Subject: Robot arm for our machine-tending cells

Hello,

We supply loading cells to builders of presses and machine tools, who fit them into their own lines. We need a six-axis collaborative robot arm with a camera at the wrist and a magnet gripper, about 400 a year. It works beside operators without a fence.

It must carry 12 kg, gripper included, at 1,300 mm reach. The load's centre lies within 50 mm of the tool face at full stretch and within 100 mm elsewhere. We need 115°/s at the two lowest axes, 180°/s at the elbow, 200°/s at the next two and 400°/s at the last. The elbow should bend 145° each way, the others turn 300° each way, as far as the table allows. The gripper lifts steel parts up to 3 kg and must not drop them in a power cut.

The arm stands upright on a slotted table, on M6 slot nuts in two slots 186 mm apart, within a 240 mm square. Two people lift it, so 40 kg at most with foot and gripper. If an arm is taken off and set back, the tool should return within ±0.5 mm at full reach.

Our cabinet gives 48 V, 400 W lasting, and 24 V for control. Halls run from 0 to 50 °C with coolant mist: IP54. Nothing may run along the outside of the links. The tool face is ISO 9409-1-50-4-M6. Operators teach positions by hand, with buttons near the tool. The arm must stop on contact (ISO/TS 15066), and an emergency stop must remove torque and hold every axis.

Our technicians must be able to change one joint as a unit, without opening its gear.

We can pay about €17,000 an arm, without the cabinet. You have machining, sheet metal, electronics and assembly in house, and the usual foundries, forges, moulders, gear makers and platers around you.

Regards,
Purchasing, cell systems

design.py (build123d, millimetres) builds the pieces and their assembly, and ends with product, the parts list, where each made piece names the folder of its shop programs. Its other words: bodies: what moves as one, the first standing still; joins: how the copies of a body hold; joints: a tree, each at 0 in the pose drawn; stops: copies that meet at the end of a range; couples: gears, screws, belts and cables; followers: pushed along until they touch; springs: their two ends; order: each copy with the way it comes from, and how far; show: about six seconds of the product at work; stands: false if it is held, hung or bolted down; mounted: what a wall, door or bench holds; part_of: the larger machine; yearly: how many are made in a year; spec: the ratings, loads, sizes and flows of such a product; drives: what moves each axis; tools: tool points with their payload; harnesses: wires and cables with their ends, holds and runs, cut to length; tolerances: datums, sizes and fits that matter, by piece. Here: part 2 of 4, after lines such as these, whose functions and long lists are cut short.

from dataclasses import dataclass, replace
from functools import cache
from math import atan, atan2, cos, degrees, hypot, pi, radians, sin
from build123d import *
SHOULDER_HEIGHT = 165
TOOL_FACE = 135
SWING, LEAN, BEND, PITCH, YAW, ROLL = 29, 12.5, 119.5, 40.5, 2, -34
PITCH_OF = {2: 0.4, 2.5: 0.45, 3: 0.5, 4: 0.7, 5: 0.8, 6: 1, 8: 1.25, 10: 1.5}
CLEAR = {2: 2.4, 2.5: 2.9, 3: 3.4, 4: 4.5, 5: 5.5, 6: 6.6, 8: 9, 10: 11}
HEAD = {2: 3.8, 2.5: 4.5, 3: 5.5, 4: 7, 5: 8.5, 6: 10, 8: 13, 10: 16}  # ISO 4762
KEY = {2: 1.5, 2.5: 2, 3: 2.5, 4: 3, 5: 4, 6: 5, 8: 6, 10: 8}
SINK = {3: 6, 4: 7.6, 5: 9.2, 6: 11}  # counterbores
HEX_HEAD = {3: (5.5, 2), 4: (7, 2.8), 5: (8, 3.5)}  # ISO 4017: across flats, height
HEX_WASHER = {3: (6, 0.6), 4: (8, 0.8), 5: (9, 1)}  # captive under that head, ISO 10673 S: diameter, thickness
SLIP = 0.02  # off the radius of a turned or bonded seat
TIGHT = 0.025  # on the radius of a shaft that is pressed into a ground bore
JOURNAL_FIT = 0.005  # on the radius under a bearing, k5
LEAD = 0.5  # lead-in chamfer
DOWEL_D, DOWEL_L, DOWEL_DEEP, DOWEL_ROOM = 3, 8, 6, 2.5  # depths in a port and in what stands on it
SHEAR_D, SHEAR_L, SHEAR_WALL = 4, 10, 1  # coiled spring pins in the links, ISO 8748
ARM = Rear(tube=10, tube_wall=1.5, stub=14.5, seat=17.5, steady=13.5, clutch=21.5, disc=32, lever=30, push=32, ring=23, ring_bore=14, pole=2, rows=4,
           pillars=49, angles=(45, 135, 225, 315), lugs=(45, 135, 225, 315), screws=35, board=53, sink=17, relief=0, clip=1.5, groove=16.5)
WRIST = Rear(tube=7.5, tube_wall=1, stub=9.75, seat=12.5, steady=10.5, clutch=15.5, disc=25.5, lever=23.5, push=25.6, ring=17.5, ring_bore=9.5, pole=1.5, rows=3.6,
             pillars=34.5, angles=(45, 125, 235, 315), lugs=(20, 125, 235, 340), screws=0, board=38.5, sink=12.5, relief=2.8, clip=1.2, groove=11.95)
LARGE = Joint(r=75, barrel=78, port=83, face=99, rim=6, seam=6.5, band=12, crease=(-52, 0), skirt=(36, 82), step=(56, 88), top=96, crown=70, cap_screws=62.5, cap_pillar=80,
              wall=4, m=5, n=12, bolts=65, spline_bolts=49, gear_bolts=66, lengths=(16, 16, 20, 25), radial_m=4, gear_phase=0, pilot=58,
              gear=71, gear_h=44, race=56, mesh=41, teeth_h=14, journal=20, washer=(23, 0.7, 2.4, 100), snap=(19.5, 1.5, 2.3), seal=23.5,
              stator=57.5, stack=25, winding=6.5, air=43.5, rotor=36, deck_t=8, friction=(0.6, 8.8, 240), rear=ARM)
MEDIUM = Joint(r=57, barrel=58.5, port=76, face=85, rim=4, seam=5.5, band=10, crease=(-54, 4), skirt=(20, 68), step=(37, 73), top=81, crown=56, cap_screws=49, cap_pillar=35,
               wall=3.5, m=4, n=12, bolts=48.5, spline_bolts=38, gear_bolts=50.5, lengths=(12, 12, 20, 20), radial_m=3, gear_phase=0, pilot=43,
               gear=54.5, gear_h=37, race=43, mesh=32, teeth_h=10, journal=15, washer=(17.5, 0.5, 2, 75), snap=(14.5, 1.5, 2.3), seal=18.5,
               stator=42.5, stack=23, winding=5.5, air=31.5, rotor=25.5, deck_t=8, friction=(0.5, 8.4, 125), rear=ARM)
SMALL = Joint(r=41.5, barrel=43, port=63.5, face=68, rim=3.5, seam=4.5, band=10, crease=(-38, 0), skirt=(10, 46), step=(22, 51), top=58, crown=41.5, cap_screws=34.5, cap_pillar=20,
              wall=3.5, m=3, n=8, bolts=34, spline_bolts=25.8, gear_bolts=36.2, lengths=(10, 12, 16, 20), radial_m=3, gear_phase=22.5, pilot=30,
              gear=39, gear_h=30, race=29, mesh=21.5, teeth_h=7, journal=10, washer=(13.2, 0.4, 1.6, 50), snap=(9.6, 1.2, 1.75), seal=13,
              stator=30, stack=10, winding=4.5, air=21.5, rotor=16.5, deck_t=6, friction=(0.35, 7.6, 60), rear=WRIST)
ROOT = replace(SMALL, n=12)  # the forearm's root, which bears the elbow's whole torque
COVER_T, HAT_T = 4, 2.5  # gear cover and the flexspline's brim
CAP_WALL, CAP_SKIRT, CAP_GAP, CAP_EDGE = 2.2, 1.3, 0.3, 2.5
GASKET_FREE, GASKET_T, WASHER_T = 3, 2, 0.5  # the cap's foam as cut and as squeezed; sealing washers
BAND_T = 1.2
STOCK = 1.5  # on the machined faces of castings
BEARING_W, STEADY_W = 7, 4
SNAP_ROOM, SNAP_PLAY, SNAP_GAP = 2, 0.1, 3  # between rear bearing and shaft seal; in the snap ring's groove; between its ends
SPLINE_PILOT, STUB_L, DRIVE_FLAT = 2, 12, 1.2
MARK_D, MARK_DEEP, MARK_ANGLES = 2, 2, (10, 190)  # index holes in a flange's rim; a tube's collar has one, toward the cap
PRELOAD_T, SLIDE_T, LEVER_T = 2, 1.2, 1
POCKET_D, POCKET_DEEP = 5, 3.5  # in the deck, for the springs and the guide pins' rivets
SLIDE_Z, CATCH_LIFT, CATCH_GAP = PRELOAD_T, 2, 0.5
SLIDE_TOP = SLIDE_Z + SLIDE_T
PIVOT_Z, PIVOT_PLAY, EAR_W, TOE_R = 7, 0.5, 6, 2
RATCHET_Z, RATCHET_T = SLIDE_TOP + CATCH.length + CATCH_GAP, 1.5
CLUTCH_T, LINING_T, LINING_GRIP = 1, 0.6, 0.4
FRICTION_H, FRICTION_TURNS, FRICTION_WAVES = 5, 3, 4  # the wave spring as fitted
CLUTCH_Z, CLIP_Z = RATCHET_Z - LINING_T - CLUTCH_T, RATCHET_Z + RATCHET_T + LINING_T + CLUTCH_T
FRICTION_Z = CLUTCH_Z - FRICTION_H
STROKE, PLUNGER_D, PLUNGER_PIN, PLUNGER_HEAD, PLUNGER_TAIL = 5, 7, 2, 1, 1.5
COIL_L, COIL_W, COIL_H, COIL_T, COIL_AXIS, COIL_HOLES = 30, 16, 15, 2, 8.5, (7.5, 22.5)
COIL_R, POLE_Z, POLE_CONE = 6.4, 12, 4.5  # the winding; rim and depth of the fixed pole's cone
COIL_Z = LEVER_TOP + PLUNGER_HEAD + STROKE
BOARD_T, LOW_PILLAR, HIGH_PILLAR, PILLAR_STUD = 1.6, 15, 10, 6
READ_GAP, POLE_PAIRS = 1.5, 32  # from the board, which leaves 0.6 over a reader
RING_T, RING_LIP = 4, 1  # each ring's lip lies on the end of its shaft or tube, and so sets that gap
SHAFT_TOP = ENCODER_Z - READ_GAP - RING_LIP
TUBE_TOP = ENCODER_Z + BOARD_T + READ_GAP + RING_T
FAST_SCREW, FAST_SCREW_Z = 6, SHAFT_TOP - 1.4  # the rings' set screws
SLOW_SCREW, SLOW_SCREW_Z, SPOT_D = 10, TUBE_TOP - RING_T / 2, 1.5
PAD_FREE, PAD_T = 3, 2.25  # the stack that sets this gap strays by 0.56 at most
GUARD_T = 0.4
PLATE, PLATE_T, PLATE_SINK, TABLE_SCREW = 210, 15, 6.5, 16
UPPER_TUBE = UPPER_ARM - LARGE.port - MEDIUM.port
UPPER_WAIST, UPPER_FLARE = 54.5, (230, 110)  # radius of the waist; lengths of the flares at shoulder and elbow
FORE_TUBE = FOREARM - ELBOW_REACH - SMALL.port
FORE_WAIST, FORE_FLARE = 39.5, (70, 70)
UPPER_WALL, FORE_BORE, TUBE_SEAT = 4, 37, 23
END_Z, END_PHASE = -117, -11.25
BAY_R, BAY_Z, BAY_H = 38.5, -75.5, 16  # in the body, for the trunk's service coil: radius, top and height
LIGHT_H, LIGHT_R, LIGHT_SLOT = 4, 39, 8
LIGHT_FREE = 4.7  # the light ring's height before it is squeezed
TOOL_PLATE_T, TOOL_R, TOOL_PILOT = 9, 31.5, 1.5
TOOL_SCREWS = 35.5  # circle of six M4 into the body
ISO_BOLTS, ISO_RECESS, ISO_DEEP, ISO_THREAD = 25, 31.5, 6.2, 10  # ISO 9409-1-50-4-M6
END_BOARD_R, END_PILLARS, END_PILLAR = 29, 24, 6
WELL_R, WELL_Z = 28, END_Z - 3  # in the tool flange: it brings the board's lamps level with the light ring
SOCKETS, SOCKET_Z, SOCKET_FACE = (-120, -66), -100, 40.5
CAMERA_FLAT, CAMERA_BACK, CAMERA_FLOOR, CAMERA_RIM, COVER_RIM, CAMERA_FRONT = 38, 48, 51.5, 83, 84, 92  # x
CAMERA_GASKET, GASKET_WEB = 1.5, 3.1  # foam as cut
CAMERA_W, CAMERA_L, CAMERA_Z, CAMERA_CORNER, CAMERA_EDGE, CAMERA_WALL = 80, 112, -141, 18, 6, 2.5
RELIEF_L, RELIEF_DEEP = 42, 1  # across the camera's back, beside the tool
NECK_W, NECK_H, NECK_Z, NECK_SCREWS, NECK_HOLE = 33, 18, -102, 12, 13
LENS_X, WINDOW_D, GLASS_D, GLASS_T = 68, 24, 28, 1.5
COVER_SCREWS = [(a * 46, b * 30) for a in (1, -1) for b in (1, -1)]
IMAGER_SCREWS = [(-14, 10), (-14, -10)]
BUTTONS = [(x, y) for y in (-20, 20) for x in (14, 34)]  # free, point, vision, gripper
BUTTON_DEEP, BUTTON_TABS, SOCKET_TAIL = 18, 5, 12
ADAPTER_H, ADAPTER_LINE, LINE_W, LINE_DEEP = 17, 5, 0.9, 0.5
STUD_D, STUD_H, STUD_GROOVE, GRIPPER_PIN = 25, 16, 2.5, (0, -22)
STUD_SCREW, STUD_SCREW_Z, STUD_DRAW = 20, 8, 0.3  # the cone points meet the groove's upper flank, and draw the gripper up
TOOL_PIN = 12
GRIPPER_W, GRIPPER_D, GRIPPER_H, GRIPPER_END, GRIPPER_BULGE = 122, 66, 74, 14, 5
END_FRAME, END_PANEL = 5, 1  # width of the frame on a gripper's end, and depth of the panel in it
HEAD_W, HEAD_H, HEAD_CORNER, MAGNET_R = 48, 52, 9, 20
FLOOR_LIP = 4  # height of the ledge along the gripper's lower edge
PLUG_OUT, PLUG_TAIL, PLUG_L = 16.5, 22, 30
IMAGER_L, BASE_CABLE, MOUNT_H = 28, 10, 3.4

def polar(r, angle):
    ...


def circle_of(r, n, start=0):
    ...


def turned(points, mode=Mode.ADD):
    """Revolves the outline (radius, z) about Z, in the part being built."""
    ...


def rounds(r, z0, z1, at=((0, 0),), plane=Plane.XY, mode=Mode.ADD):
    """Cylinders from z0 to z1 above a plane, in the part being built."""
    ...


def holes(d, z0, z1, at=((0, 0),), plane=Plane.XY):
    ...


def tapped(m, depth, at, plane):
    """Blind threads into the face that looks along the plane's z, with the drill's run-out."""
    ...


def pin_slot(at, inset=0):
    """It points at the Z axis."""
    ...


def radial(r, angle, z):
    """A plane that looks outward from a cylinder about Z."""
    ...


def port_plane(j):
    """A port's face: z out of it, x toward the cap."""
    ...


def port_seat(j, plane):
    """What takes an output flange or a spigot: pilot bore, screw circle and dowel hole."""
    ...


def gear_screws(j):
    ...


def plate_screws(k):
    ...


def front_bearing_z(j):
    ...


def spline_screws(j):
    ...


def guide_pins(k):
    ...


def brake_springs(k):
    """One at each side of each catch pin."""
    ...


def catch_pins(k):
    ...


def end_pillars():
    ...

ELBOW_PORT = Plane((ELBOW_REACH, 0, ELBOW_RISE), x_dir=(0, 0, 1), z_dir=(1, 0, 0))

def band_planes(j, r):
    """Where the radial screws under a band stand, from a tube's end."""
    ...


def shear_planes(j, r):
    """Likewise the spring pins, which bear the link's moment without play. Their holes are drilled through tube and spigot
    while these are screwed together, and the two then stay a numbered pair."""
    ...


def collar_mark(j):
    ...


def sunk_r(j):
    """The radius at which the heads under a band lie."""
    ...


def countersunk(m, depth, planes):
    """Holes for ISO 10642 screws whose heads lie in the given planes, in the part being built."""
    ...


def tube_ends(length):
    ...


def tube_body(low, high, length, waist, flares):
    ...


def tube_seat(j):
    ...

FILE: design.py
def tube_end(j, place):
    """The spigot's seat, the band's groove, the index hole and the holes for screws and pins, in the part being built."""
    with BuildPart() as cuts:
        turned([(0, 0), *tube_seat(j), (0, TUBE_SEAT + 3)])
        turned([(j.r - BAND_T, j.rim), (j.r + 1, j.rim), (j.r + 1, j.cuff), (j.r - BAND_T, j.cuff)])
        rounds(MARK_D / 2, -MARK_DEEP, 1, plane=collar_mark(j))
    add(place * cuts.part, mode=Mode.SUBTRACT)
    countersunk(j.radial_m, 6, [place * plane.location for plane in band_planes(j, sunk_r(j))])
    for plane in shear_planes(j, j.r):
        holes(SHEAR_D, j.spigot - j.r - 1, 0, plane=Plane(place * plane.location))


@cache
def upper_tube_room():
    low, high, end = LARGE.spigot - STOCK, MEDIUM.spigot - STOCK, TUBE_SEAT + 8
    waist = UPPER_WAIST - UPPER_WALL
    with BuildPart() as room:
        with BuildSketch(Plane.XZ):
            with BuildLine():
                TangentArc((waist, UPPER_FLARE[0]), (low, end), tangent=(0, -1))
                Polyline((low, end), (low, 0), (0, 0), (0, UPPER_TUBE), (high, UPPER_TUBE), (high, UPPER_TUBE - end),
                         (waist, UPPER_TUBE - UPPER_FLARE[1] + end), (waist, UPPER_FLARE[0]))
            make_face()
        revolve(axis=Axis.Z)
    return room.part


def make_upper_arm_tube():
    with BuildPart() as tube:
        add(tube_body(LARGE, MEDIUM, UPPER_TUBE, UPPER_WAIST, UPPER_FLARE))
        add(upper_tube_room(), mode=Mode.SUBTRACT)
        for j, place in zip((LARGE, MEDIUM), tube_ends(UPPER_TUBE)):
            tube_end(j, place)
    return tube.part


def make_forearm_tube():
    with BuildPart() as tube:
        add(tube_body(SMALL, SMALL, FORE_TUBE, FORE_WAIST, FORE_FLARE))
        holes(2 * FORE_BORE, 0, FORE_TUBE)
        for j, place in zip((ROOT, SMALL), tube_ends(FORE_TUBE)):
            tube_end(j, place)
    return tube.part


# ---------------------------------------------------------------- end module and camera
END_PORT = Plane.XY.offset(-SMALL.face).rotated((0, 0, END_PHASE))
CAMERA_PLANE = Plane((0, 0, CAMERA_Z), x_dir=(0, 0, 1), z_dir=(1, 0, 0))  # the camera's pieces: x up, z away from the J6 axis
WINDOW_PLANE = Plane((-CAMERA_L / 2, 0, LENS_X), x_dir=(0, 0, 1), z_dir=(-1, 0, 0))


def downward(z):
    return Plane((0, 0, z), x_dir=(1, 0, 0), z_dir=(0, 0, -1))


def tool_screws():
    return circle_of(TOOL_SCREWS, 6, 30)


def end_body_outside():
    return [(LIGHT_R, END_Z), (LIGHT_R, END_Z + LIGHT_H), (SMALL.r, END_Z + LIGHT_H), (SMALL.r, -SMALL.face)]


def make_end_body():
    with BuildPart() as body:
        turned([(SMALL.pilot, END_Z + LEAD), (SMALL.pilot + LEAD, END_Z), *end_body_outside(), (SMALL.pilot, -SMALL.face)])
        holes(2 * BAY_R, BAY_Z - BAY_H, BAY_Z)
        port_seat(SMALL, END_PORT)
        tapped(4, 9, tool_screws(), downward(END_Z))
        with Locations((0, 0, END_Z)):  # the lamps shine through these slots
            with PolarLocations(LIGHT_R - 5, 6):
                Box(14, LIGHT_SLOT, 2 * LIGHT_H - 1, mode=Mode.SUBTRACT)
        flat = radial(CAMERA_FLAT, 0, NECK_Z)
        with Locations(flat):
            Box(NECK_H + 0.4, 2 * NECK_W, 5, align=(Align.CENTER, Align.CENTER, Align.MIN), mode=Mode.SUBTRACT)
        holes(NECK_HOLE, -12, 0, plane=flat)
        holes(4, -14, 0, [(0, NECK_SCREWS), (0, -NECK_SCREWS)], flat)
        for a in SOCKETS:  # M10 x 0.75
            holes(10, -13, 0, plane=radial(SOCKET_FACE, a, SOCKET_Z))
            holes(14, 0, 3, plane=radial(SOCKET_FACE, a, SOCKET_Z))
    return body.part


def make_light_ring():
    """Translucent, and the seal between body and tool flange; at its free height."""
    return make_ring(LIGHT_R, SMALL.r - 0.2, LIGHT_FREE)


def tool_flange_outside():
    low, pilot = END_Z - TOOL_PLATE_T, SMALL.pilot - SLIP
    return [(TOOL_R - LEAD, -TOOL_FACE), (TOOL_R, LEAD - TOOL_FACE), (TOOL_R, low), (SMALL.r - 1.5, low), (SMALL.r, low + 5), (SMALL.r, END_Z),
            (pilot, END_Z), (pilot, END_Z + TOOL_PILOT - 0.3), (pilot - 0.3, END_Z + TOOL_PILOT)]


def tool_recess():
    return [(ISO_RECESS / 2 + LEAD, -TOOL_FACE), (ISO_RECESS / 2, LEAD - TOOL_FACE), (ISO_RECESS / 2, ISO_DEEP - TOOL_FACE)]


def make_tool_flange():
    """ISO 9409-1-50-4-M6."""
    with BuildPart() as flange:
        turned([(0, ISO_DEEP - TOOL_FACE), *tool_recess()[::-1], *tool_flange_outside(), (WELL_R, END_Z + TOOL_PILOT), (WELL_R, WELL_Z), (0, WELL_Z)])
        tapped(6, ISO_THREAD, circle_of(ISO_BOLTS, 4, 45), downward(-TOOL_FACE))
        holes(6, -TOOL_FACE, ISO_DEEP - TOOL_FACE, [(ISO_BOLTS, 0)])
        holes(CLEAR[4], END_Z - TOOL_PLATE_T, END_Z, tool_screws())
        holes(SINK[4], END_Z - TOOL_PLATE_T, END_Z - TOOL_PLATE_T / 2, tool_screws())
        tapped(3, PILLAR_STUD + 1.5, end_pillars(), Plane.XY.offset(WELL_Z))
    return flange.part


def camera_outline():
    with BuildSketch() as outline:
        RectangleRounded(CAMERA_L, CAMERA_W, CAMERA_CORNER)
    return outline.sketch


def camera_pocket(inset=0):
    """With a screw boss in each corner"""
    half_l, half_w = CAMERA_L / 2 - CAMERA_WALL - inset, CAMERA_W / 2 - CAMERA_WALL - inset
    with BuildSketch() as pocket:
        Rectangle(2 * half_l, 2 * half_w)
        with Locations(*[(x + 6 * x / abs(x), y + 6 * y / abs(y)) for x, y in COVER_SCREWS]):
            RectangleRounded(19 + 2 * inset, 19 + 2 * inset, 4.5 + inset, mode=Mode.SUBTRACT)
        fillet([v for v in pocket.vertices() if abs(v.X) > half_l - 0.01 or abs(v.Y) > half_w - 0.01], 4.5 - inset)
    return pocket.sketch


def camera_neck():
    with BuildSketch() as neck:
        with Locations((NECK_Z - CAMERA_Z, 0)):
            RectangleRounded(NECK_H, NECK_W, 3)
    return neck.sketch


def neck_screws():
    return [(NECK_Z - CAMERA_Z, y) for y in (NECK_SCREWS, -NECK_SCREWS)]


def make_camera_housing():
    with BuildPart() as housing:
        extrude(Plane.XY.offset(CAMERA_BACK) * camera_outline(), CAMERA_RIM - CAMERA_BACK)
        fillet(housing.edges().group_by(Axis.Z)[0], CAMERA_EDGE)
        with Locations((0, 0, CAMERA_BACK)):
            Box(RELIEF_L, CAMERA_W, 2 * RELIEF_DEEP, mode=Mode.SUBTRACT)
        extrude(Plane.XY.offset(CAMERA_FLAT) * camera_neck(), CAMERA_BACK - CAMERA_FLAT)
        extrude(Plane.XY.offset(CAMERA_FLOOR) * camera_pocket(), CAMERA_RIM, mode=Mode.SUBTRACT)
        holes(NECK_HOLE, CAMERA_FLAT, CAMERA_FLOOR, [(NECK_Z - CAMERA_Z, 0)])
        holes(CLEAR[4], CAMERA_FLAT, CAMERA_FLOOR, neck_screws())
        holes(CLEAR[3], CAMERA_BACK, CAMERA_FLOOR, IMAGER_SCREWS)
        tapped(3, 7, COVER_SCREWS, Plane.XY.offset(CAMERA_RIM))
        holes(WINDOW_D, -CAMERA_WALL - 1, 0, plane=WINDOW_PLANE)
        holes(GLASS_D, -GLASS_T, 0, plane=WINDOW_PLANE)
    return housing.part


def camera_gasket_outline():
    with BuildSketch() as outline:
        add(camera_outline())
        RectangleRounded(CAMERA_L - 2 * GASKET_WEB, CAMERA_W - 2 * GASKET_WEB, CAMERA_CORNER - GASKET_WEB, mode=Mode.SUBTRACT)
    return outline.sketch


def make_camera_gasket():
    """Closed-cell foam at its free thickness"""
    with BuildPart() as gasket:
        extrude(camera_gasket_outline(), CAMERA_GASKET)
    return gasket.part


@cache
def camera_cover_skin():
    with BuildPart() as skin:
        extrude(Plane.XY.offset(COVER_RIM) * camera_outline(), CAMERA_FRONT - COVER_RIM, taper=2)
        fillet(skin.edges().group_by(Axis.Z)[-1], 3.5)
    return skin.part


def cover_bosses():
    """They stand on the housing, and so set the gasket's squeeze"""
    with BuildPart() as bosses:
        with Locations(*[(x, y, CAMERA_RIM) for x, y in COVER_SCREWS]):
            Cone(3.1, 3.25, CAMERA_FRONT - CAP_WALL - CAMERA_RIM, align=(Align.CENTER, Align.CENTER, Align.MIN))
            Cone(CLEAR[3] / 2 + 0.1, CLEAR[3] / 2, CAMERA_FRONT - CAP_WALL - CAMERA_RIM, align=(Align.CENTER, Align.CENTER, Align.MIN), mode=Mode.SUBTRACT)
    return bosses.part


@cache
def camera_cover_room():
    with BuildPart() as room:
        with BuildSketch(Plane.XY.offset(COVER_RIM)):
            RectangleRounded(CAMERA_L - 2 * CAP_WALL, CAMERA_W - 2 * CAP_WALL, CAMERA_CORNER - CAP_WALL)
        extrude(amount=CAMERA_FRONT - COVER_RIM - CAP_WALL, taper=2)
        fillet(room.edges().group_by(Axis.Z)[-1], 1.3)
        rounds(CLEAR[3] / 2, COVER_RIM, CAMERA_FRONT, COVER_SCREWS)
        rounds(6.1, COVER_RIM, CAMERA_FRONT, BUTTONS)
    return room.part


def make_camera_cover():
    with BuildPart() as cover:
        add(camera_cover_skin())
        add(camera_cover_room(), mode=Mode.SUBTRACT)
        add(cover_bosses())
    return cover.part


GRIPPER_Z = -TOOL_FACE - ADAPTER_H
SET_SCREWS = [radial(TOOL_R, a, GRIPPER_Z + STUD_SCREW_Z) for a in (90, 180)]
ADAPTER_SLOTS = [((ISO_BOLTS, 0), -TOOL_FACE - ISO_DEEP), (GRIPPER_PIN, GRIPPER_Z)]  # place and lower end; pilot and stud centre, the pins only clock


def adapter_outside():
    pilot = ISO_RECESS / 2 - SLIP
    return [(TOOL_R - 1, GRIPPER_Z), (TOOL_R, GRIPPER_Z + 1), (TOOL_R, -TOOL_FACE), (pilot, -TOOL_FACE), (pilot, 4 - LEAD - TOOL_FACE), (pilot - LEAD, 4 - TOOL_FACE)]


def make_gripper_adapter():
    """Mates with ISO 9409-1-50-4-M6."""
    with BuildPart() as adapter:
        turned([(STUD_D / 2, GRIPPER_Z), *adapter_outside(), (STUD_D / 2, 4 - TOOL_FACE)])
        holes(CLEAR[6], GRIPPER_Z, -TOOL_FACE, circle_of(ISO_BOLTS, 4, 45))
        holes(10.5, GRIPPER_Z, -TOOL_FACE - 8, circle_of(ISO_BOLTS, 4, 45))
        for at, z in ADAPTER_SLOTS:
            extrude(Plane.XY.offset(z) * pin_slot(at), ISO_DEEP, mode=Mode.SUBTRACT)
        add(make_ring(TOOL_R - LINE_DEEP, TOOL_R, LINE_W, GRIPPER_Z + ADAPTER_LINE - LINE_W), mode=Mode.SUBTRACT)
        for plane in SET_SCREWS:
            holes(6, -TOOL_R + 8, 1, plane=plane)
    return adapter.part


# ---------------------------------------------------------------- bought parts
def make_ring(inner, outer, height, z=0):
    """Washers, bands and linings."""
    with BuildPart() as ring:
        turned([(inner, z), (outer, z), (outer, z + height), (inner, z + height)])
    return ring.part


def raceway(r, width):
    return [(r, 0.3 * width), (r - 0.1 * width, width / 2), (r, 0.7 * width)]


def make_inner_ring(bore, outer, width):
    land = bore + 0.32 * (outer - bore)
    with BuildPart() as ring:
        turned([(bore, 0), (land, 0), *raceway(land, width), (land, width), (bore, width)])
    return ring.part


def make_outer_ring(bore, outer, width):
    """With its balls and shields."""
    shield, ring = bore + 0.32 * (outer - bore) + 0.05, outer - 0.32 * (outer - bore)
    with BuildPart() as bearing:
        turned([(shield, 0.3), (ring, 0.3), (ring, 0), (outer - 0.3, 0), (outer, 0.3), (outer, width - 0.3), (outer - 0.3, width), (ring, width),
                (ring, width - 0.3), (shield, width - 0.3), *raceway(shield, width)[::-1]])
    return bearing.part


def make_o_ring(r):
    with BuildPart() as ring:
        Torus(r, 0.5)
    return ring.part


def make_wave_spring(inner, outer, t, height, waves):
    rise, angles = (height - t) / 2, [30 * n / waves for n in range(12 * waves)]
    rims = [Edge.make_spline([(*polar(r, a), rise + rise * cos(radians(waves * a))) for a in angles], periodic=True) for r in (inner, outer)]
    with BuildPart() as spring:
        extrude(Face.make_surface_from_curves(*rims), t, dir=(0, 0, 1))
    return spring.part


def make_wave_washer(j):
    inner, t, height, _ = j.washer
    return make_wave_spring(inner, j.bearing - 0.2, t, height + 0.1, 3)


def make_friction_spring(j):
    """Its turns lie crest to crest."""
    t = j.friction[0]
    rise = (FRICTION_H + 0.2 - t / 2) / FRICTION_TURNS
    turn = make_wave_spring(j.rear.seat + 0.3, j.rear.neck, t, rise + t / 2, FRICTION_WAVES)
    with BuildPart() as spring:
        with Locations(*[Pos(0, 0, n * rise) * Rot(0, 0, 180 * n / FRICTION_WAVES) for n in range(FRICTION_TURNS)]):
            add(turn)
    return spring.part


def make_lining(k):
    return make_ring(k.seat + 0.2, k.clutch, LINING_T)


def make_shaft_seal(j):
    """Its rubber case and its lip are drawn at their free sizes."""
    lip, case = j.journal - 0.2, j.seal + 0.1
    with BuildPart() as seal:
        turned([(lip, 1), (lip + 1, 0.4), (j.seal - 0.8, 0.4), (j.seal - 0.8, 0), (case, 0), (case, COVER_T), (lip + 0.7, COVER_T), (lip + 0.7, 2.5)])
    return seal.part


def make_motor_encoder_ring(k):
    """Its tracks look up."""
    top = SHAFT_TOP + RING_LIP
    with BuildPart() as ring:
        turned([(k.seat, top - RING_T), (k.ring, top - RING_T), (k.ring, top), (k.ring_bore, top), (k.ring_bore, SHAFT_TOP), (k.seat, SHAFT_TOP)])
        holes(2, -k.ring, 0, plane=radial(k.ring, 0, FAST_SCREW_Z))
    return ring.part


def make_output_encoder_ring(k):
    """Its tracks look down."""
    low, top, bore, hub = TUBE_TOP - RING_T, TUBE_TOP + RING_LIP, k.tube - k.tube_wall, k.tube + 2
    with BuildPart() as ring:
        turned([(k.tube, low), (k.ring, low), (k.ring, TUBE_TOP), (hub, TUBE_TOP), (hub, top), (bore, top), (bore, TUBE_TOP), (k.tube, TUBE_TOP)])
        holes(2, -k.ring, 0, plane=radial(k.ring, 0, SLOW_SCREW_Z))
    return ring.part


def race_z(j):
    return j.flange_z + 0.6 * j.gear_h


def make_circular_spline(j):
    """With the crossed roller bearing's inner ring"""
    z, top, vee, teeth = j.flange_z, j.gear_z - HAT_T - 0.5, race_z(j), j.flange_z + 3 + j.teeth_h
    with BuildPart() as spline:
        turned([(j.mesh + 2.4, z), (j.race, z), (j.race, vee - j.m), (j.race - j.m, vee), (j.race, vee + j.m), (j.race, top), (j.mesh + 2, top), (j.mesh + 2, teeth),
                (j.mesh + 0.1, teeth), (j.mesh + 0.1, z + 2.5), (j.mesh + 1, z + 2.5), (j.mesh + 1, z + 1.4)])
        holes(j.m, z, z + 2 * j.m, spline_screws(j))
    return spline.part


def make_roller_ring(j):
    """The crossed roller bearing's outer ring with its rollers"""
    low, top, vee, r = j.roller_z, j.gear_z - HAT_T, race_z(j), j.race + 0.06
    with BuildPart() as ring:
        turned([(r, low), (j.gear - SLIP, low), (j.gear - SLIP, top), (r, top), (r, vee + j.m), (r - j.m, vee), (r, vee - j.m)])
        holes(j.m, top - 2 * j.m, top, gear_screws(j))
    return ring.part


def make_flexspline(j):
    """Hat type: toothed sleeve, diaphragm and brim"""
    inner, outer, low, z = j.mesh - 0.85, j.mesh - 0.05, j.flange_z + 3, j.gear_z
    with BuildPart() as hat:
        turned([(inner, low), (outer, low), (outer, z - 1.6), (j.race - 2.5, z - 1.6), (j.race - 2.5, z - HAT_T), (j.gear - SLIP, z - HAT_T), (j.gear - SLIP, z),
                (j.race - 0.35, z), (j.race - 0.35, z - 0.8), (j.race - 1.65, z - 0.8), (j.race - 1.65, z), (j.race - 2.5, z), (j.race - 2.5, z - 1), (inner, z - 1)])
        holes(CLEAR[j.m], z - HAT_T, z, gear_screws(j))
    return hat.part


def make_wave_generator(j):
    """Cam and flexible bearing on their hollow shaft"""
    k, low, cam, top = j.rear, front_bearing_z(j), j.flange_z + 3.5, j.web_z + STUB_L
    seat, collar, stub, bore = j.journal + JOURNAL_FIT, j.journal + 1.8, k.stub + TIGHT, max(k.tube + 0.75, j.journal - 3)
    with BuildPart() as generator:
        turned([(0, low), (seat - LEAD, low), (seat, low + LEAD), (seat, low + BEARING_W), (collar, low + BEARING_W), (collar, cam),
                (j.mesh - 0.95, cam), (j.mesh - 0.95, cam + 0.8 * j.teeth_h), (collar, cam + 0.8 * j.teeth_h), (collar, j.snap_z - BEARING_W),
                (seat, j.snap_z - BEARING_W), (seat, j.seat_z + 1), (stub, j.seat_z + 2), (stub, top - LEAD), (stub - LEAD, top), (0, top)])
        add(make_ring(j.snap[0], collar, j.snap[1] + SNAP_PLAY, j.snap_z), mode=Mode.SUBTRACT)
        holes(2 * bore, low, j.gear_z)
        holes(2 * k.tube + 1.5, j.gear_z, top)
    return generator.part

def make_stator(j):
    with BuildPart() as stator:
        turned([(j.air, j.stack_z), (j.stator - SLIP, j.stack_z), (j.stator - SLIP, j.stack_z + j.stack - 0.3), (j.stator - 0.3, j.stack_z + j.stack), (j.air, j.stack_z + j.stack)])
        with Locations((0, 0, j.stack_z + j.stack / 2)):
            with PolarLocations(j.air, 18):  # slot mouths
                Box(2.4, 1.2, j.stack, mode=Mode.SUBTRACT)
    return stator.part


def make_end_winding(j):
    inner, outer, edge = j.air + 1.3, j.stator - 1.8, 0.3 * j.winding
    with BuildPart() as winding:
        turned([(inner, 0), (outer, 0), (outer, j.winding - edge), (outer - edge, j.winding), (inner + edge, j.winding), (inner, j.winding - edge)])
        with Locations((0, 0, j.winding)):
            with PolarLocations((inner + outer) / 2, 18):  # between the coils
                Box(outer - inner + 2, 1, 1.5 * j.winding, mode=Mode.SUBTRACT)
    return winding.part


def make_rotor(j):
    with BuildPart() as rotor:
        turned([(j.rotor + 0.3, j.stack_z - 2), (j.air - 0.6, j.stack_z - 2), (j.air - 0.6, j.stack_z + j.stack + 2), (j.rotor, j.stack_z + j.stack + 2), (j.rotor, j.stack_z - 1.7)])
        with Locations((0, 0, j.stack_z + j.stack / 2)):
            with PolarLocations(j.air - 0.6, 20):  # between the magnets
                Box(4, 0.5, j.stack + 4, mode=Mode.SUBTRACT)
    return rotor.part


def make_circlip(k):
    with BuildPart() as clip:
        with BuildSketch():
            Circle(k.seat + 2.4)
            with Locations((-k.seat - 1.8, 2.6), (-k.seat - 1.8, -2.6)):
                Circle(2.2)
                Circle(1, mode=Mode.SUBTRACT)
            Circle(k.groove, mode=Mode.SUBTRACT)
            Rectangle(2 * k.seat, 1.4, align=(Align.MAX, Align.CENTER), mode=Mode.SUBTRACT)
        extrude(amount=k.clip)
    return clip.part


def make_snap_ring(j):
    """It keeps the wave generator in the rear bearing when the gear's thrust turns toward the flange"""
    groove, t, width = j.snap
    with BuildPart() as ring:
        with BuildSketch():
            Circle(groove + width)
            Circle(groove, mode=Mode.SUBTRACT)
            Rectangle(2 * j.journal, SNAP_GAP, align=(Align.MAX, Align.CENTER), mode=Mode.SUBTRACT)
        extrude(amount=t)
    return ring.part


def pole_face():
    """The cone on which plunger and fixed pole meet."""
    return [(PLUNGER_PIN / 2 + 0.3, POLE_Z - POLE_CONE), (PLUNGER_D / 2, POLE_Z)]


def make_solenoid():
    """Frame and coil, about the plunger's axis."""
    with BuildPart() as frame:
        with Locations((-COIL_AXIS, 0, 0)):
            Box(COIL_T, COIL_W, COIL_L, align=(Align.MIN, Align.CENTER, Align.MIN))
            with Locations((0, 0, 0), (0, 0, COIL_L - COIL_T)):
                Box(COIL_H, COIL_W, COIL_T, align=(Align.MIN, Align.CENTER, Align.MIN))
        rounds(COIL_R, COIL_T, COIL_L - COIL_T)
        pin, bore = PLUNGER_PIN / 2 + 0.05, PLUNGER_D / 2 + 0.05
        turned([(0, 0), (pin, 0), (pin, POLE_Z - POLE_CONE), *pole_face(), (bore, POLE_Z), (bore, COIL_L), (0, COIL_L)], Mode.SUBTRACT)
        holes(3, -COIL_AXIS, COIL_T - COIL_AXIS, [(0, z) for z in COIL_HOLES], Plane.YZ)
    return frame.part


def make_plunger():
    """Drawn in, with its head on the lever."""
    low, top, pin = -STROKE - PLUNGER_HEAD, COIL_L + PLUNGER_TAIL, PLUNGER_PIN / 2
    with BuildPart() as plunger:
        turned([(0, low), (0.5, low), (pin + 0.8, low + 0.5), (pin + 0.8, -STROKE), (pin, -STROKE), (pin, POLE_Z - POLE_CONE), *pole_face(), (PLUNGER_D / 2, top), (0, top)])
    return plunger.part


def hexagon(across, z0, z1, mode=Mode.ADD):
    with BuildSketch(Plane.XY.offset(z0)) as section:
        RegularPolygon(across / 2, 6, major_radius=False)
    extrude(section.sketch, z1 - z0, mode=mode)


def cone_tip(m):
    """The radius of the flat on a cone point."""
    return m / 8


def make_screw(kind, m, length):
    """ISO 4762 cap, ISO 7380 button head, ISO 10642 countersunk, ISO 4026 flat point or ISO 4027 cone point screw."""
    r, tip = m / 2, m / 2 - cone_tip(m) if kind == "ISO4027" else 0.1 * m
    head, key = {"ISO4762": ([(r, 0), (HEAD[m] / 2, 0), (HEAD[m] / 2, m)], KEY[m]),
                 "ISO7380": ([(r, 0), (0.95 * m, 0), (0.95 * m, 0.08 * m), (0.75 * m, 0.35 * m), (0.45 * m, 0.55 * m)], KEY[m] - 0.5),
                 "ISO10642": ([(r, -0.62 * m), (1.12 * m, 0)], KEY[m] - 0.5),
                 "ISO4026": ([(r, 0)], r), "ISO4027": ([(r, 0)], r)}[kind]
    top = head[-1][1]
    with BuildPart() as screw:
        turned([(0, -length), (r - tip, -length), (r, tip - length), *head, (0, top)])
        hexagon(key, top - 0.45 * m, top, Mode.SUBTRACT)
    return screw.part


def make_flange_bolt(j):
    """From the underside of its captive washer."""
    (across, height), (washer, t), r = HEX_HEAD[j.m], HEX_WASHER[j.m], j.m / 2
    tip = t - j.lengths[0]
    with BuildPart() as bolt:
        turned([(0, tip), (0.8 * r, tip), (r, tip + 0.2 * r), (r, 0), (washer / 2, 0), (washer / 2, 0.7 * t), (washer / 2 - 0.3 * t, t), (0, t)])
        hexagon(across, t, t + height)
    return bolt.part


def make_dowel(d, length):
    with BuildPart() as dowel:
        rounds(d / 2, 0, length)
        chamfer(dowel.edges().filter_by(GeomType.CIRCLE), 0.3)
    return dowel.part


def make_shear_pin():
    """As it sits in its hole, with its coils drawn as one wall"""
    with BuildPart() as pin:
        add(make_dowel(SHEAR_D, SHEAR_L))
        holes(SHEAR_D - 2 * SHEAR_WALL, 0, SHEAR_L)
    return pin.part


def pillar_thread(length):
    return min(length - 1.5, 6)


def make_pillar(length):
    with BuildPart() as pillar:
        hexagon(5.5, 0, length)
        rounds(1.5, -PILLAR_STUD, 0)
        holes(3, length - pillar_thread(length), length)
    return pillar.part


def make_wire_guard(k):
    """A rubber bush for the end of a centre tube, or for the camera's neck."""
    bore = k.tube - k.tube_wall
    with BuildPart() as guard:
        turned([(bore - GUARD_T, -4), (bore - 0.1, -4), (bore + 0.15, -3.3), (bore + 0.15, 0), (k.tube + 0.5, 0), (k.tube + 0.5, 1.2), (bore, 1.2), (bore - GUARD_T, 0.5)])
    return guard.part


def make_tie_mount():
    with BuildPart() as mount:
        Box(12.5, 12.5, 1, align=(Align.CENTER, Align.CENTER, Align.MIN))
        Box(7, 5, MOUNT_H, align=(Align.CENTER, Align.CENTER, Align.MIN))
        with Locations((0, 0, 1)):
            Box(3.2, 5, 1.4, align=(Align.CENTER, Align.CENTER, Align.MIN), mode=Mode.SUBTRACT)
    return mount.part


def make_gland():
    """With its sealing ring and dome nut."""
    with BuildPart() as gland:
        turned([(0, -8), (10, -8), (10, 0), (12.4, 0), (12.4, 1), (10.6, 1), (10.6, 9), (12.2, 9), (12.2, 21), (10.6, 25), (7.5, 27), (0, 27)])
        hexagon(25, 1, 6.5)
        hexagon(25, 10, 18)
        holes(BASE_CABLE, -8, 27)
    return gland.part


def socket_mouth(flange):
    """The front of an M8 socket, IEC 61076-2-104, in the part being built."""
    rounds(flange, 0, 3)
    holes(8, -4, 3)
    rounds(2.7, -4, 3)


def make_tool_socket():
    with BuildPart() as socket:
        rounds(5, -SOCKET_TAIL, 0)
        socket_mouth(6.5)
    return socket.part


def make_socket_cap():
    with BuildPart() as cap:
        hexagon(10, 3, 8.5)
        rounds(4, -3, 3)
        holes(5.8, -3, 3.5)
    return cap.part


def make_plug_screw():
    with BuildPart() as screw:
        turned([(2.9, -3), (4, -3), (4, 3), (4.8, 3), (4.8, 10), (2.9, 10)])
    return screw.part


def make_angled_plug():
    """The lead leaves along -x."""
    with BuildPart() as plug:
        rounds(4.5, 10, PLUG_OUT + 4.5)
        fillet(plug.edges().sort_by(Axis.Z)[-1], 2)
        rounds(3.8, -PLUG_TAIL, 0, [(0, PLUG_OUT)], Plane.YZ)
    return plug.part


def make_straight_plug():
    with BuildPart() as plug:
        turned([(0, 10), (4.8, 10), (4.8, 26), (3, PLUG_L), (0, PLUG_L)])
    return plug.part


def make_button():
    """12 mm panel push button with two solder tabs."""
    with BuildPart() as button:
        turned([(0, -BUTTON_DEEP), (5.3, -BUTTON_DEEP), (5.3, -12), (6, -12), (6, 0), (7, 0), (7, 0.8), (6.2, 1.5), (4.8, 1.5), (4.8, 1), (4.5, 1), (4.5, 1.5), (0, 1.5)])
        with Locations((-2.5, 0, -BUTTON_DEEP), (2.5, 0, -BUTTON_DEEP)):
            Box(0.5, 2, BUTTON_TABS, align=(Align.CENTER, Align.CENTER, Align.MAX))
    return button.part


def make_button_nut():
    with BuildPart() as nut:
        hexagon(14, -2, 0)
        holes(12, -2, 0)
    return nut.part


def make_imager():
    """Camera, lens and ring light, in the camera housing's frame"""
    with BuildPart() as imager:
        with Locations((IMAGER_SCREWS[0][0], 0, CAMERA_FLOOR)):
            Box(IMAGER_L, 30, 31, align=(Align.CENTER, Align.CENTER, Align.MIN))
        rounds(9, -30, -9, plane=WINDOW_PLANE)
        rounds(13, -9, -4, plane=WINDOW_PLANE)
        holes(12, -6, -4, plane=WINDOW_PLANE)
        holes(3, CAMERA_FLOOR, CAMERA_FLOOR + 6, IMAGER_SCREWS)
    return imager.part


def make_window():
    with BuildPart() as glass:
        rounds(GLASS_D / 2 - 0.1, -GLASS_T, 0)
    return glass.part


def gripper_outline(inset=0):
    x, y = GRIPPER_D / 2 - inset, GRIPPER_W / 2 - GRIPPER_END
    with BuildSketch() as outline:
        with BuildLine():
            for side in (1, -1):
                ThreePointArc((side * x, -y), (side * (x + GRIPPER_BULGE), 0), (side * x, y))
                Line((-x, side * y), (x, side * y))
        make_face()
    return outline.sketch


def make_gripper_body():
    r, groove = STUD_D / 2 - SLIP, STUD_SCREW_Z - STUD_DRAW
    with BuildPart() as body:
        extrude(gripper_outline(), GRIPPER_H - 12, dir=(0, 0, -1))
        fillet(body.edges().group_by(Axis.Z)[-1].filter_by(GeomType.CIRCLE), 2)
        turned([(0, 0), (r, 0), (r, groove - STUD_GROOVE), (r - STUD_GROOVE, groove), (r, groove + STUD_GROOVE), (r, STUD_H - LEAD), (r - LEAD, STUD_H), (0, STUD_H)])
        holes(6, -ISO_DEEP, 0, [GRIPPER_PIN])
    return body.part


def make_gripper_end():
    with BuildPart() as cover:
        with Locations((0, GRIPPER_W / 2, 0)):
            Box(GRIPPER_D + 3, GRIPPER_END, GRIPPER_H, align=(Align.CENTER, Align.MAX, Align.MAX))
        fillet(cover.edges().filter_by(lambda e: e.center().Y > GRIPPER_W / 2 - GRIPPER_END + 1), 3)
        with BuildSketch(Plane.XZ.offset(-GRIPPER_W / 2)):
            with Locations((0, -GRIPPER_H / 2)):
                RectangleRounded(GRIPPER_D + 3 - 2 * END_FRAME, GRIPPER_H - 2 * END_FRAME, 3)
        extrude(amount=END_PANEL, mode=Mode.SUBTRACT)
    return cover.part


def make_gripper_head():
    """The floor of the unit, and the square block with bevelled corners that holds the magnet."""
    low = -GRIPPER_H - HEAD_H
    with BuildPart() as head:
        extrude(Plane.XY.offset(-GRIPPER_H) * gripper_outline(1), 12, dir=(0, 0, 1))
        extrude(Plane.XY.offset(-GRIPPER_H) * gripper_outline(-1), FLOOR_LIP, dir=(0, 0, 1))
        with BuildSketch(Plane.XY.offset(low + 6)) as section:
            Rectangle(HEAD_W, HEAD_W)
            chamfer(section.vertices(), HEAD_CORNER)
        extrude(amount=HEAD_H - 6)
        turned([(0, low), (MAGNET_R - 1, low), (MAGNET_R, low + 1), (MAGNET_R, low + 6), (0, low + 6)])
    return head.part


def make_gripper_socket():
    """With its boss on the unit's back."""
    with BuildPart() as socket:
        Box(13, 12, 5, align=(Align.CENTER, Align.CENTER, Align.MAX))
        socket_mouth(5.5)
    return socket.part


# ---------------------------------------------------------------- where the joints stand
def port_of(j):
    return port_plane(j).location


FLIP = Rot(180, 0, 0)
PLATE_AT = Pos(0, 0, TABLE_SCREW + PLATE_SINK - PLATE_T)  # the screws reach so far into the table
BASE_AT = PLATE_AT * Pos(0, 0, PLATE_T)
J1 = BASE_AT * Pos(0, 0, SHOULDER_HEIGHT) * Rot(0, 0, 180 + SWING)
J2 = J1 * port_of(LARGE) * Pos(0, 0, LARGE.face) * Rot(0, 0, -LEAN)
UPPER_AT = J2 * port_of(LARGE)
J3 = UPPER_AT * Pos(0, 0, UPPER_TUBE) * FLIP * port_of(MEDIUM).inverse()
ELBOW_AT = J3 * Pos(0, 0, -MEDIUM.face) * Rot(0, 0, 180 - BEND) * FLIP
FORE_AT = ELBOW_AT * ELBOW_PORT.location
J4 = FORE_AT * Pos(0, 0, FORE_TUBE) * FLIP * port_of(SMALL).inverse()
J5 = J4 * Pos(0, 0, -SMALL.face) * Rot(0, 0, -PITCH) * port_of(SMALL).inverse()
J6 = J5 * Pos(0, 0, -SMALL.face) * Rot(0, 0, YAW - 90) * port_of(SMALL).inverse()
END_AT = J6 * Rot(0, 0, ROLL)  # x toward the camera


# ---------------------------------------------------------------- parts list
SIZES = {"Large": LARGE, "Medium": MEDIUM, "Small": SMALL}
REARS = {"Arm": ARM, "Wrist": WRIST}
SPIGOTS = SIZES | {"Root": ROOT}
NAME = {size: name for name, size in (SPIGOTS | REARS).items()}
GREY, LIGHT_GREY, DARK = "#77787a paint", "#b9bcc0 paint", "#3c3d40 plastic"
SCREW_NAMES = {"ISO4762": "Cap screw", "ISO7380": "Button screw", "ISO10642": "Countersunk screw", "ISO4026": "Set screw", "ISO4027": "Cone screw"}
pieces = {}


def made(name, material, finish, **more):
    pieces[name] = {"folder": name.lower().replace(" ", "_"), "material": material, "finish": finish, **more}


def bought(name, sold_as, material=None, finish=None, grams=None, **more):
    pieces[name] = {"bought": sold_as, **{k: v for k, v in dict(material=material, finish=finish, grams=grams).items() if v}, **more}


def thread(d, a, b, male=False, pitch=None):
    return {"male": male, "d": d, "pitch": pitch or PITCH_OF[d], "from": list(a), "to": list(b)}


def threads(d, at, z0, z1):
    return [thread(d, (x, y, z0), (x, y, z1)) for x, y in at]


# Gear sets: high-torque hat sets, with shaft and screw circles made to order. Joint size, frame, ratio, highest mean and repeated peak N m,
# grams of circular spline, roller ring, flexspline and wave generator.
GEARS = {"Large": (LARGE, 32, 120, 281, 459, (1150, 1130, 190, 480)), "Medium": (MEDIUM, 25, 100, 140, 204, (520, 520, 110, 250)),
         "Small": (SMALL, 17, 100, 35, 70, (170, 250, 60, 110)), "Fast": (SMALL, 17, 80, 28, 56, (170, 250, 60, 110))}
# Motors, wound to order: lasting N m, rpm without load (a fifth above the joint's top speed), amps at the joint's rated torque,
# grams of stack, one end winding and rotor.
MOTORS = {LARGE: (4.3, 3200, 17.8, (549, 185, 367)), MEDIUM: (2.4, 4300, 14.3, (291, 85, 191)), SMALL: (0.5, 7300, 6, (68, 35, 54))}

for name, (j, frame, ratio, rated, peak, grams) in GEARS.items():
    gear = f"strain wave reducer, hollow hat set {frame} with crossed roller bearing, {ratio} to 1, {rated} N m, peak {peak} N m"
    bought(f"{name} circular spline", gear, "bearing steel", "bright steel", grams[0], threads=threads(j.m, spline_screws(j), j.flange_z, j.flange_z + 2 * j.m))
    bought(f"{name} roller ring", gear, "bearing steel", "grey steel", grams[1], threads=threads(j.m, gear_screws(j), j.gear_z - HAT_T, j.gear_z - HAT_T - 2 * j.m))
    bought(f"{name} flexspline", gear, "alloy steel", "blackened steel", grams[2])
    bought(f"{name} wave generator", gear, "bearing steel", "bright steel", grams[3])

for name, j in SIZES.items():
    made(f"{name} housing", "aluminium A356", GREY)
    made(f"{name} cap", "PC-ABS", DARK)
    made(f"{name} cap gasket", "foam", "black rubber")
    made(f"{name} seam ring", "rubber NBR", "black rubber")
    made(f"{name} band", "rubber NBR", "black rubber")
    made(f"{name} output flange", "aluminium 7075-T6", "bright aluminium")
    made(f"{name} centre tube", "aluminium 6061-T6", "aluminium")
    made(f"{name} gear cover", "aluminium 6061-T6", "aluminium")
    made(f"{name} rotor shaft", "steel C45", "blackened steel")
    torque, rpm, amps, grams = MOTORS[j]
    motor = f"frameless torque motor {2 * j.stator:g} x {j.stack:g}, bore {2 * j.rotor:g}, {torque} N m, wound for {rpm} rpm at 48 V, with thermistor"
    bought(f"{name} stator", motor, "electrical steel", "grey steel", grams[0])
    bought(f"{name} end winding", motor, "copper wire", "copper", grams[1])
    bought(f"{name} rotor", motor, "steel and magnets", "nickel", grams[2])
    bearing, grams = f"thin section bearing {2 * j.journal:g} x {2 * j.bearing:g} x {BEARING_W}, radial, sealed", 1.7 * j.journal
    bought(f"{name} bearing inner ring", bearing, "bearing steel", "bright steel", round(0.35 * grams))
    bought(f"{name} bearing outer ring", bearing, "bearing steel", "bright steel", round(0.65 * grams))
    inner, t, _, newtons = j.washer
    bought(f"{name} wave washer", f"wave spring washer {2 * j.bearing - 0.4:g} x {2 * inner:g} x {t}, {newtons} N", "spring steel", "blackened steel", round(0.16 * j.bearing * t, 1), flexible=True)
    t, free, newtons = j.friction
    bought(f"{name} friction spring", f"wave spring, crest to crest, {2 * j.rear.neck:g} x {2 * j.rear.seat + 0.6:g} x {t}, {FRICTION_TURNS} turns of {FRICTION_WAVES} waves, "
           f"free height {free}, {newtons} N at a height of {FRICTION_H}",
           "spring steel", "blackened steel", round(0.14 * FRICTION_TURNS * j.rear.neck * t, 1), flexible=True)
    groove, t, width = j.snap
    bought(f"{name} snap ring", f"snap ring for shafts WR {2 * j.journal:g}, {width} x {t}, groove {2 * groove:g}", "spring steel", "blackened steel", round(0.05 * groove * width * t, 1), flexible=True)
    bought(f"{name} shaft seal", f"shaft seal {2 * j.journal:g} x {2 * j.seal:g} x {COVER_T}, single lip, NBR", "rubber NBR", "black rubber", 3)
    bought(f"{name} flange bolt", f"hexagon head screw with captive washer ISO 10644 M{j.m} x {j.lengths[0]}, class 10.9, locking patch", "alloy steel", "zinc steel",
           round(0.035 * j.m ** 3, 1), threads=[thread(j.m, (0, 0, 0), (0, 0, HEX_WASHER[j.m][1] - j.lengths[0]), True)])
    bought(f"{name} flange O-ring", f"ORING {2 * j.mesh + 2:g}x1", "rubber NBR", "black rubber")
    bought(f"{name} cover O-ring", f"ORING {2 * j.race - 3:g}x1", "rubber NBR", "black rubber")

for name, k in REARS.items():
    made(f"{name} ratchet", "spring steel", "blackened steel")
    made(f"{name} clutch plate", "stainless steel 304", "stainless steel")
    bought(f"{name} lining", f"friction lining ring {2 * k.clutch:g} x {2 * k.seat + 0.4:g} x {LINING_T}, dry on steel {LINING_GRIP}", "phenolic laminate", "#5a4a3a plastic", round(0.02 * k.clutch, 1))
    made(f"{name} preload plate", "structural steel S355", "zinc steel")
    made(f"{name} sliding plate", "stainless spring steel 301", "stainless steel")
    made(f"{name} brake lever", "stainless steel 304", "stainless steel")
    made(f"{name} encoder board", "FR4", "green")
    made(f"{name} drive board", "FR4", "green")
    made(f"{name} heat bridge", "aluminium 6061-T6", "aluminium")
    bought(f"{name} gap pad", f"thermal pad {2 * k.sink:g} x {k.disc - k.ring - 0.5:g} x {PAD_FREE}, die-cut, putty that relaxes to 0.05 MPa, insulating, 6 W/mK",
           "silicone", "#8fa3b5 plastic", round(0.14 * k.sink, 1))
    bearing = f"thin section bearing {2 * k.tube:g} x {2 * k.steady:g} x {STEADY_W}, radial"
    bought(f"{name} tube bearing inner ring", bearing, "bearing steel", "bright steel", 2)
    bought(f"{name} tube bearing outer ring", bearing, "bearing steel", "bright steel", 3)
    bought(f"{name} circlip", f"external circlip DIN 471 {2 * k.seat:g} x {k.clip}", "spring steel", "blackened steel", 3, flexible=True)
    tracks = f"axial master and nonius tracks, {POLE_PAIRS} pairs of {k.pole:g} mm poles"
    for role, bore, z, grams in (("motor", k.seat, FAST_SCREW_Z, 0.8), ("output", k.tube, SLOW_SCREW_Z, 1.2)):
        bought(f"{name} {role} encoder ring", f"magnetic encoder ring {2 * k.ring:g}, bore {2 * bore:g}, {tracks}", "steel and ferrite", "black", round(grams * k.ring),
               threads=[thread(2, (k.ring, 0, z), (bore, 0, z))])

for name in SPIGOTS:
    made(f"{name} tube spigot", "aluminium 6061-T6", "aluminium")
for name in ("Guide", "Pivot"):
    made(f"{name} pin", "bolt steel 23MnB4", "blackened steel", set=True)
made("Catch pin", "case-hardening steel 16MnCr5", "blackened steel", set=True)
made("Trunk bush", "rubber NBR", "black rubber")
made("Mounting plate", "aluminium 6061-T6", "aluminium")
made("Base", "aluminium A356", LIGHT_GREY)
made("Upper arm tube", "aluminium A356", GREY)
made("Elbow bend", "aluminium A356", GREY)
made("Forearm tube", "aluminium 6061-T6", GREY)
made("Brake spring", "spring steel", "steel")
made("End body", "aluminium 6061-T6", LIGHT_GREY)
made("Light ring", "silicone", "#dfe3e6 plastic")
made("Tool flange", "aluminium 7075-T6", "aluminium")
made("End board", "FR4", "green")
made("Camera housing", "aluminium 6061-T6", LIGHT_GREY)
made("Camera gasket", "foam", "black rubber")
made("Camera cover", "PC-ABS", "#b9bcc0 plastic")
made("Gripper adapter", "aluminium 6061-T6", "aluminium")

for length in (END_PILLAR, HIGH_PILLAR, LOW_PILLAR, *(j.cap_pillar for j in SIZES.values())):
    bought(f"Pillar {length}", f"hexagon standoff M3 x {length}, male and female", "brass", "nickel", round(0.2 * length, 1),
           threads=[thread(3, (0, 0, 0), (0, 0, -PILLAR_STUD), True), thread(3, (0, 0, length), (0, 0, length - pillar_thread(length)))])
# Through the lever the brake's springs ask 1.5 N of the plunger at the start of its stroke, and 2.1 N at the end.
SOLENOID = (f"push solenoid 12 V, 6 W, frame {COIL_L} x {COIL_W} x {COIL_H}, conical plunger {PLUNGER_D}, stroke {STROKE}, "
            "3 N over it at 80 C on a pulse of twice the voltage, holds 3.5 N on 40%, headed pin, without spring")
bought("Solenoid", SOLENOID, "steel and copper", "zinc steel", 27, threads=[thread(3, (-COIL_AXIS, 0, z), (COIL_T - COIL_AXIS, 0, z)) for z in COIL_HOLES])
bought("Plunger", SOLENOID, "steel", "steel", 7)
bought("Sealing washer", "NYLON M3", finish="black plastic")
bought("Dowel", f"ISO2338 {DOWEL_D}x{DOWEL_L}")
bought("Table screw", f"ISO4762 M6x{TABLE_SCREW}", finish="zinc steel", hosted=True)  # into the slot nuts of the table
bought("Base pin", "ISO2338 6x16")
bought("Base washer", "ISO7089 M10", finish="zinc steel")
bought("Tool pin", f"ISO2338 6x{TOOL_PIN}")
bought("Shear pin 4", f"coiled spring pin ISO 8748 {SHEAR_D} x {SHEAR_L}, heavy duty, 13.5 kN", "spring steel", "blackened steel", 0.7)
for name, k in REARS.items():
    bought(f"{name} wire guard", f"rubber edge bush for a bore of {2 * (k.tube - k.tube_wall):g}", "rubber NBR", "black rubber", 0.5)
bought("Tie mount", "bonded cable tie mount 12.5 x 12.5", "PA6", "white plastic", 0.3)
bought("Gland", "cable gland M20 x 1.5, cable 7 to 13 mm, nylon, IP68", "PA6", "black plastic", 13, threads=[thread(20, (0, 0, 0), (0, 0, -8), True, 1.5)])
SOCKET_THREAD, PLUG_THREAD = thread(8, (0, 0, 3), (0, 0, -4), pitch=1), thread(8, (0, 0, 3), (0, 0, -3), True, 1)
for name, poles in (("Tool socket", 8), ("Analogue socket", 5)):
    bought(name, f"M8 panel socket with seal and leads, {poles} poles, front mount, 30 V 1.5 A", "brass", "nickel", 6,
           threads=[thread(10, (0, 0, 0), (0, 0, -SOCKET_TAIL), True, 0.75), SOCKET_THREAD])
bought("Socket cap", "screw cap for an M8 socket", "PA6", "black plastic", 0.5, threads=[PLUG_THREAD])
for name, shape in (("Angled", "angled"), ("Straight", "straight")):
    bought(f"{name} plug", f"M8 cable plug, 8 poles, {shape}", "TPU", "#6fae62 plastic", 4)
    bought(f"{name} plug screw", f"M8 cable plug, 8 poles, {shape}", "brass", "nickel", 2, threads=[PLUG_THREAD])
bought("Button", "panel push button 12 mm, momentary, flush, 2 A", "stainless steel", "stainless steel", 6, threads=[thread(12, (0, 0, 0), (0, 0, -12), True, 0.75)])
bought("Button nut", "panel nut M12 x 0.75", "brass", "nickel", 1, threads=[thread(12, (0, 0, 0), (0, 0, -2), pitch=0.75)])
bought("Imager", "colour camera 5 megapixels, autofocus lens and ring light, Ethernet, 24 V 4 W", "aluminium and glass", "black anodised", 60,
       threads=threads(3, IMAGER_SCREWS, CAMERA_FLOOR, CAMERA_FLOOR + 6))
bought("Window", f"glass window {GLASS_D - 0.2} x {GLASS_T}", "glass", "clear", 2.3)
GRIPPER = "magnet gripper unit for collaborative robots, 24 V 3 W, 600 N, switched permanent magnet that holds without power"
bought("Gripper body", GRIPPER, "aluminium and plastic", "white plastic", 430)
bought("Gripper end", GRIPPER, "ABS", "black plastic", 35)
bought("Gripper head", GRIPPER, "aluminium and magnet", "black plastic", 575)
bought("Gripper socket", GRIPPER, "brass", "nickel", 4, threads=[SOCKET_THREAD])

# ---------------------------------------------------------------- places, bodies and order of assembly
LINKS = ["base", "shoulder", "upper arm", "forearm", "wrist 1", "wrist 2", "end module"]
places, screw_sizes = {}, {}
bodies = {link: [] for link in LINKS}
joins, joints, couples, followers, stops, springs, drives = [], [], [], [], [], [], []
inside = {}  # each joint's copies, for the wiring


def put(piece, body, *where):
    """Notes copies of a piece, and gives their names."""
    there = places.setdefault(piece, [])
    names = [f"{piece}-{len(there) + 1 + i}" for i in range(len(where))]
    there += where
    bodies.setdefault(body, []).extend(names)
    return names


def screws(kind, m, length, body, where):
    """Each has a locking patch on its thread, which the standard's name leaves out"""
    name = f"{SCREW_NAMES[kind]} M{m:g}x{length:g}"
    cone = dict(material="alloy steel", grams=round(0.005 * m * m * length, 1), threads=[thread(m, (0, 0, 0), (0, 0, m / 2 - length), True)])
    bought(name, f"{kind} M{m:g}x{length:g}", finish="zinc steel", **cone if kind == "ISO4027" else {})
    screw_sizes[name] = kind, m, length
    return put(name, body, *where)


def spread(frame, at, z, turn=Location()):
    return [frame * Pos(x, y, z) * turn for x, y in at]


def point(frame, x=0, y=0, z=0):
    return [round(v, 4) for v in (frame * Pos(x, y, z)).position]


def way(frame, x=0, y=0, z=0):
    return [round(v, 6) for v in ((frame * Pos(x, y, z)).position - frame.position).normalized()]


def step(names, frame=None, travel=0):
    """A step of the order: the copies come down the frame's z, or up it if the travel is negative."""
    return {"put": names, "from": way(frame, z=travel), "travel": abs(travel)} if travel else {"put": names}


def group(name, steps, frame, travel):
    return [{"group": name, "steps": steps}, step(["@" + name], frame, travel)]


def sealed_screws(length, body, seats):
    """Button screws that pass an outer wall, each on its sealing washer."""
    heads = [seat * Pos(0, 0, WASHER_T) for seat in seats]
    return [step(put("Sealing washer", body, *seats), seats[0], 20), step(screws("ISO7380", 3, length, body, heads), seats[0], 30)]


def dowel(j, port, body):
    return step(put("Dowel", body, port * Pos(*j.dowel, -DOWEL_DEEP)), port, 15)


def bearing_at(name, place, inner_body, outer_body):
    return put(f"{name} inner ring", inner_body, place) + put(f"{name} outer ring", outer_body, place)


def fit_clutch(axis, j, deck, spin):
    """Spring, plate, ratchet, plate and circlip on the rotor shaft. At the joint it slips at 455 (J1, J2), 198 (J3), 68 (J4, J5) or 55 N m (J6):
    just under each gear's repeated peak, and 1.5 times the greatest load or more."""
    rear, slip = NAME[j.rear], f"{axis} brake slip"
    ratchet = put(f"{rear} ratchet", slip, deck * Pos(0, 0, RATCHET_Z))
    faces = []
    for back in (deck * Pos(0, 0, CLUTCH_Z), deck * Pos(0, 0, CLIP_Z) * FLIP):
        plate, lining = put(f"{rear} clutch plate", spin, back), put(f"{rear} lining", spin, back * Pos(0, 0, CLUTCH_T))
        joins.append([*lining, *plate, "glue"])
        faces.append(group(f"{plate[0]} lined", [step(plate), step(lining, back, 10)], deck, 100))
    joints.append({"name": slip, "type": "hinge", "on": spin, "moves": slip, "at": point(deck, z=RATCHET_Z), "axis": way(deck, z=1), "holds_by": lining + ratchet})
    return [step(put(f"{NAME[j]} friction spring", spin, deck * Pos(0, 0, FRICTION_Z - 0.1)), deck, 100), *faces[0], step(ratchet, deck, 100), *faces[1],
            step(put(f"{rear} circlip", spin, deck * Pos(0, 0, CLIP_Z)), deck, 100)]


def fit_brake(axis, j, deck, case):
    """The brake as it stands with power on. Without, the springs lift the catch pins through the ratchet's whole thickness."""
    k = j.rear
    rear, catch, lever, plunger = NAME[k], f"{axis} catch", f"{axis} lever", f"{axis} plunger"
    preload = put(f"{rear} preload plate", case, deck)
    coils = put("Brake spring", case, *spread(deck, brake_springs(k), -POCKET_DEEP))
    slide = put(f"{rear} sliding plate", catch, deck * Pos(0, 0, SLIDE_Z))
    catches = put("Catch pin", catch, *spread(deck, catch_pins(k), SLIDE_TOP))
    guides = put("Guide pin", case, *spread(deck, guide_pins(k), PRELOAD_T))
    fork = put(f"{rear} brake lever", lever, deck)
    ears = [deck * Pos(k.pivot, side * (k.lever + PIVOT_PLAY), PIVOT_Z) * Rot(90 * side, 0, 0) for side in (1, -1)]
    pivots = put("Pivot pin", case, *ears)
    coil = deck * Pos(-k.push, 0, COIL_Z)
    solenoid = put("Solenoid", case, coil) + put("Plunger", plunger, coil)
    heads = [coil * Pos(-COIL_AXIS - PRELOAD_T, 0, z) * Rot(0, -90, 0) for z in COIL_HOLES]
    joins.extend([pin, *plate, "stake"] for pins, plate in ((guides, preload), (catches, slide), (pivots, preload)) for pin in pins)
    up = way(deck, z=1)
    joints.extend([
        # The coil's field holds the plunger in, and only while it is fed
        {"name": plunger, "type": "slide", "on": case, "moves": plunger, "at": point(coil), "axis": up, "range": [0, STROKE], "holds_by": solenoid},
        {"name": lever, "type": "hinge", "on": case, "moves": lever, "at": point(deck, k.pivot, 0, PIVOT_Z), "axis": way(deck, y=1),
         "range": [0, round(degrees(atan(STROKE / (k.pivot + k.push))), 1)]},
        {"name": catch, "type": "slide", "on": case, "moves": catch, "at": point(deck), "axis": up, "range": [0, CATCH_LIFT]}])
    followers.extend([{"joint": lever, "between": [fork[0], solenoid[1]], "toward": 1}, {"joint": catch, "between": [slide[0], fork[0]], "toward": 1}])
    stops.extend({"joint": plunger, "at": at, "between": solenoid[::-1]} for at in (0, STROKE))
    springs.extend({"copy": name, "from": [case, point(deck, *at, -POCKET_DEEP)], "to": [catch, point(deck, *at, SLIDE_Z)]} for name, at in zip(coils, brake_springs(k)))
    steps = [step(preload), *group(f"{axis} catch plate", [step(slide), step(catches, deck, 10)], deck, 50),
             step(fork, deck, 50), *(step([pin], ear, 6) for pin, ear in zip(pivots, ears)), step(guides, deck, 50),
             step(solenoid, deck, 40), step(screws("ISO7380", 3, 4, case, heads), heads[0], 10)]
    fixing = [step(screws("ISO4762", 3, 6, case, spread(deck, plate_screws(k), PRELOAD_T)), deck, 100)] if k.screws else []
    return [step(coils, deck, 100), *group(f"{axis} brake", steps, deck, 100), *fixing], solenoid[0]
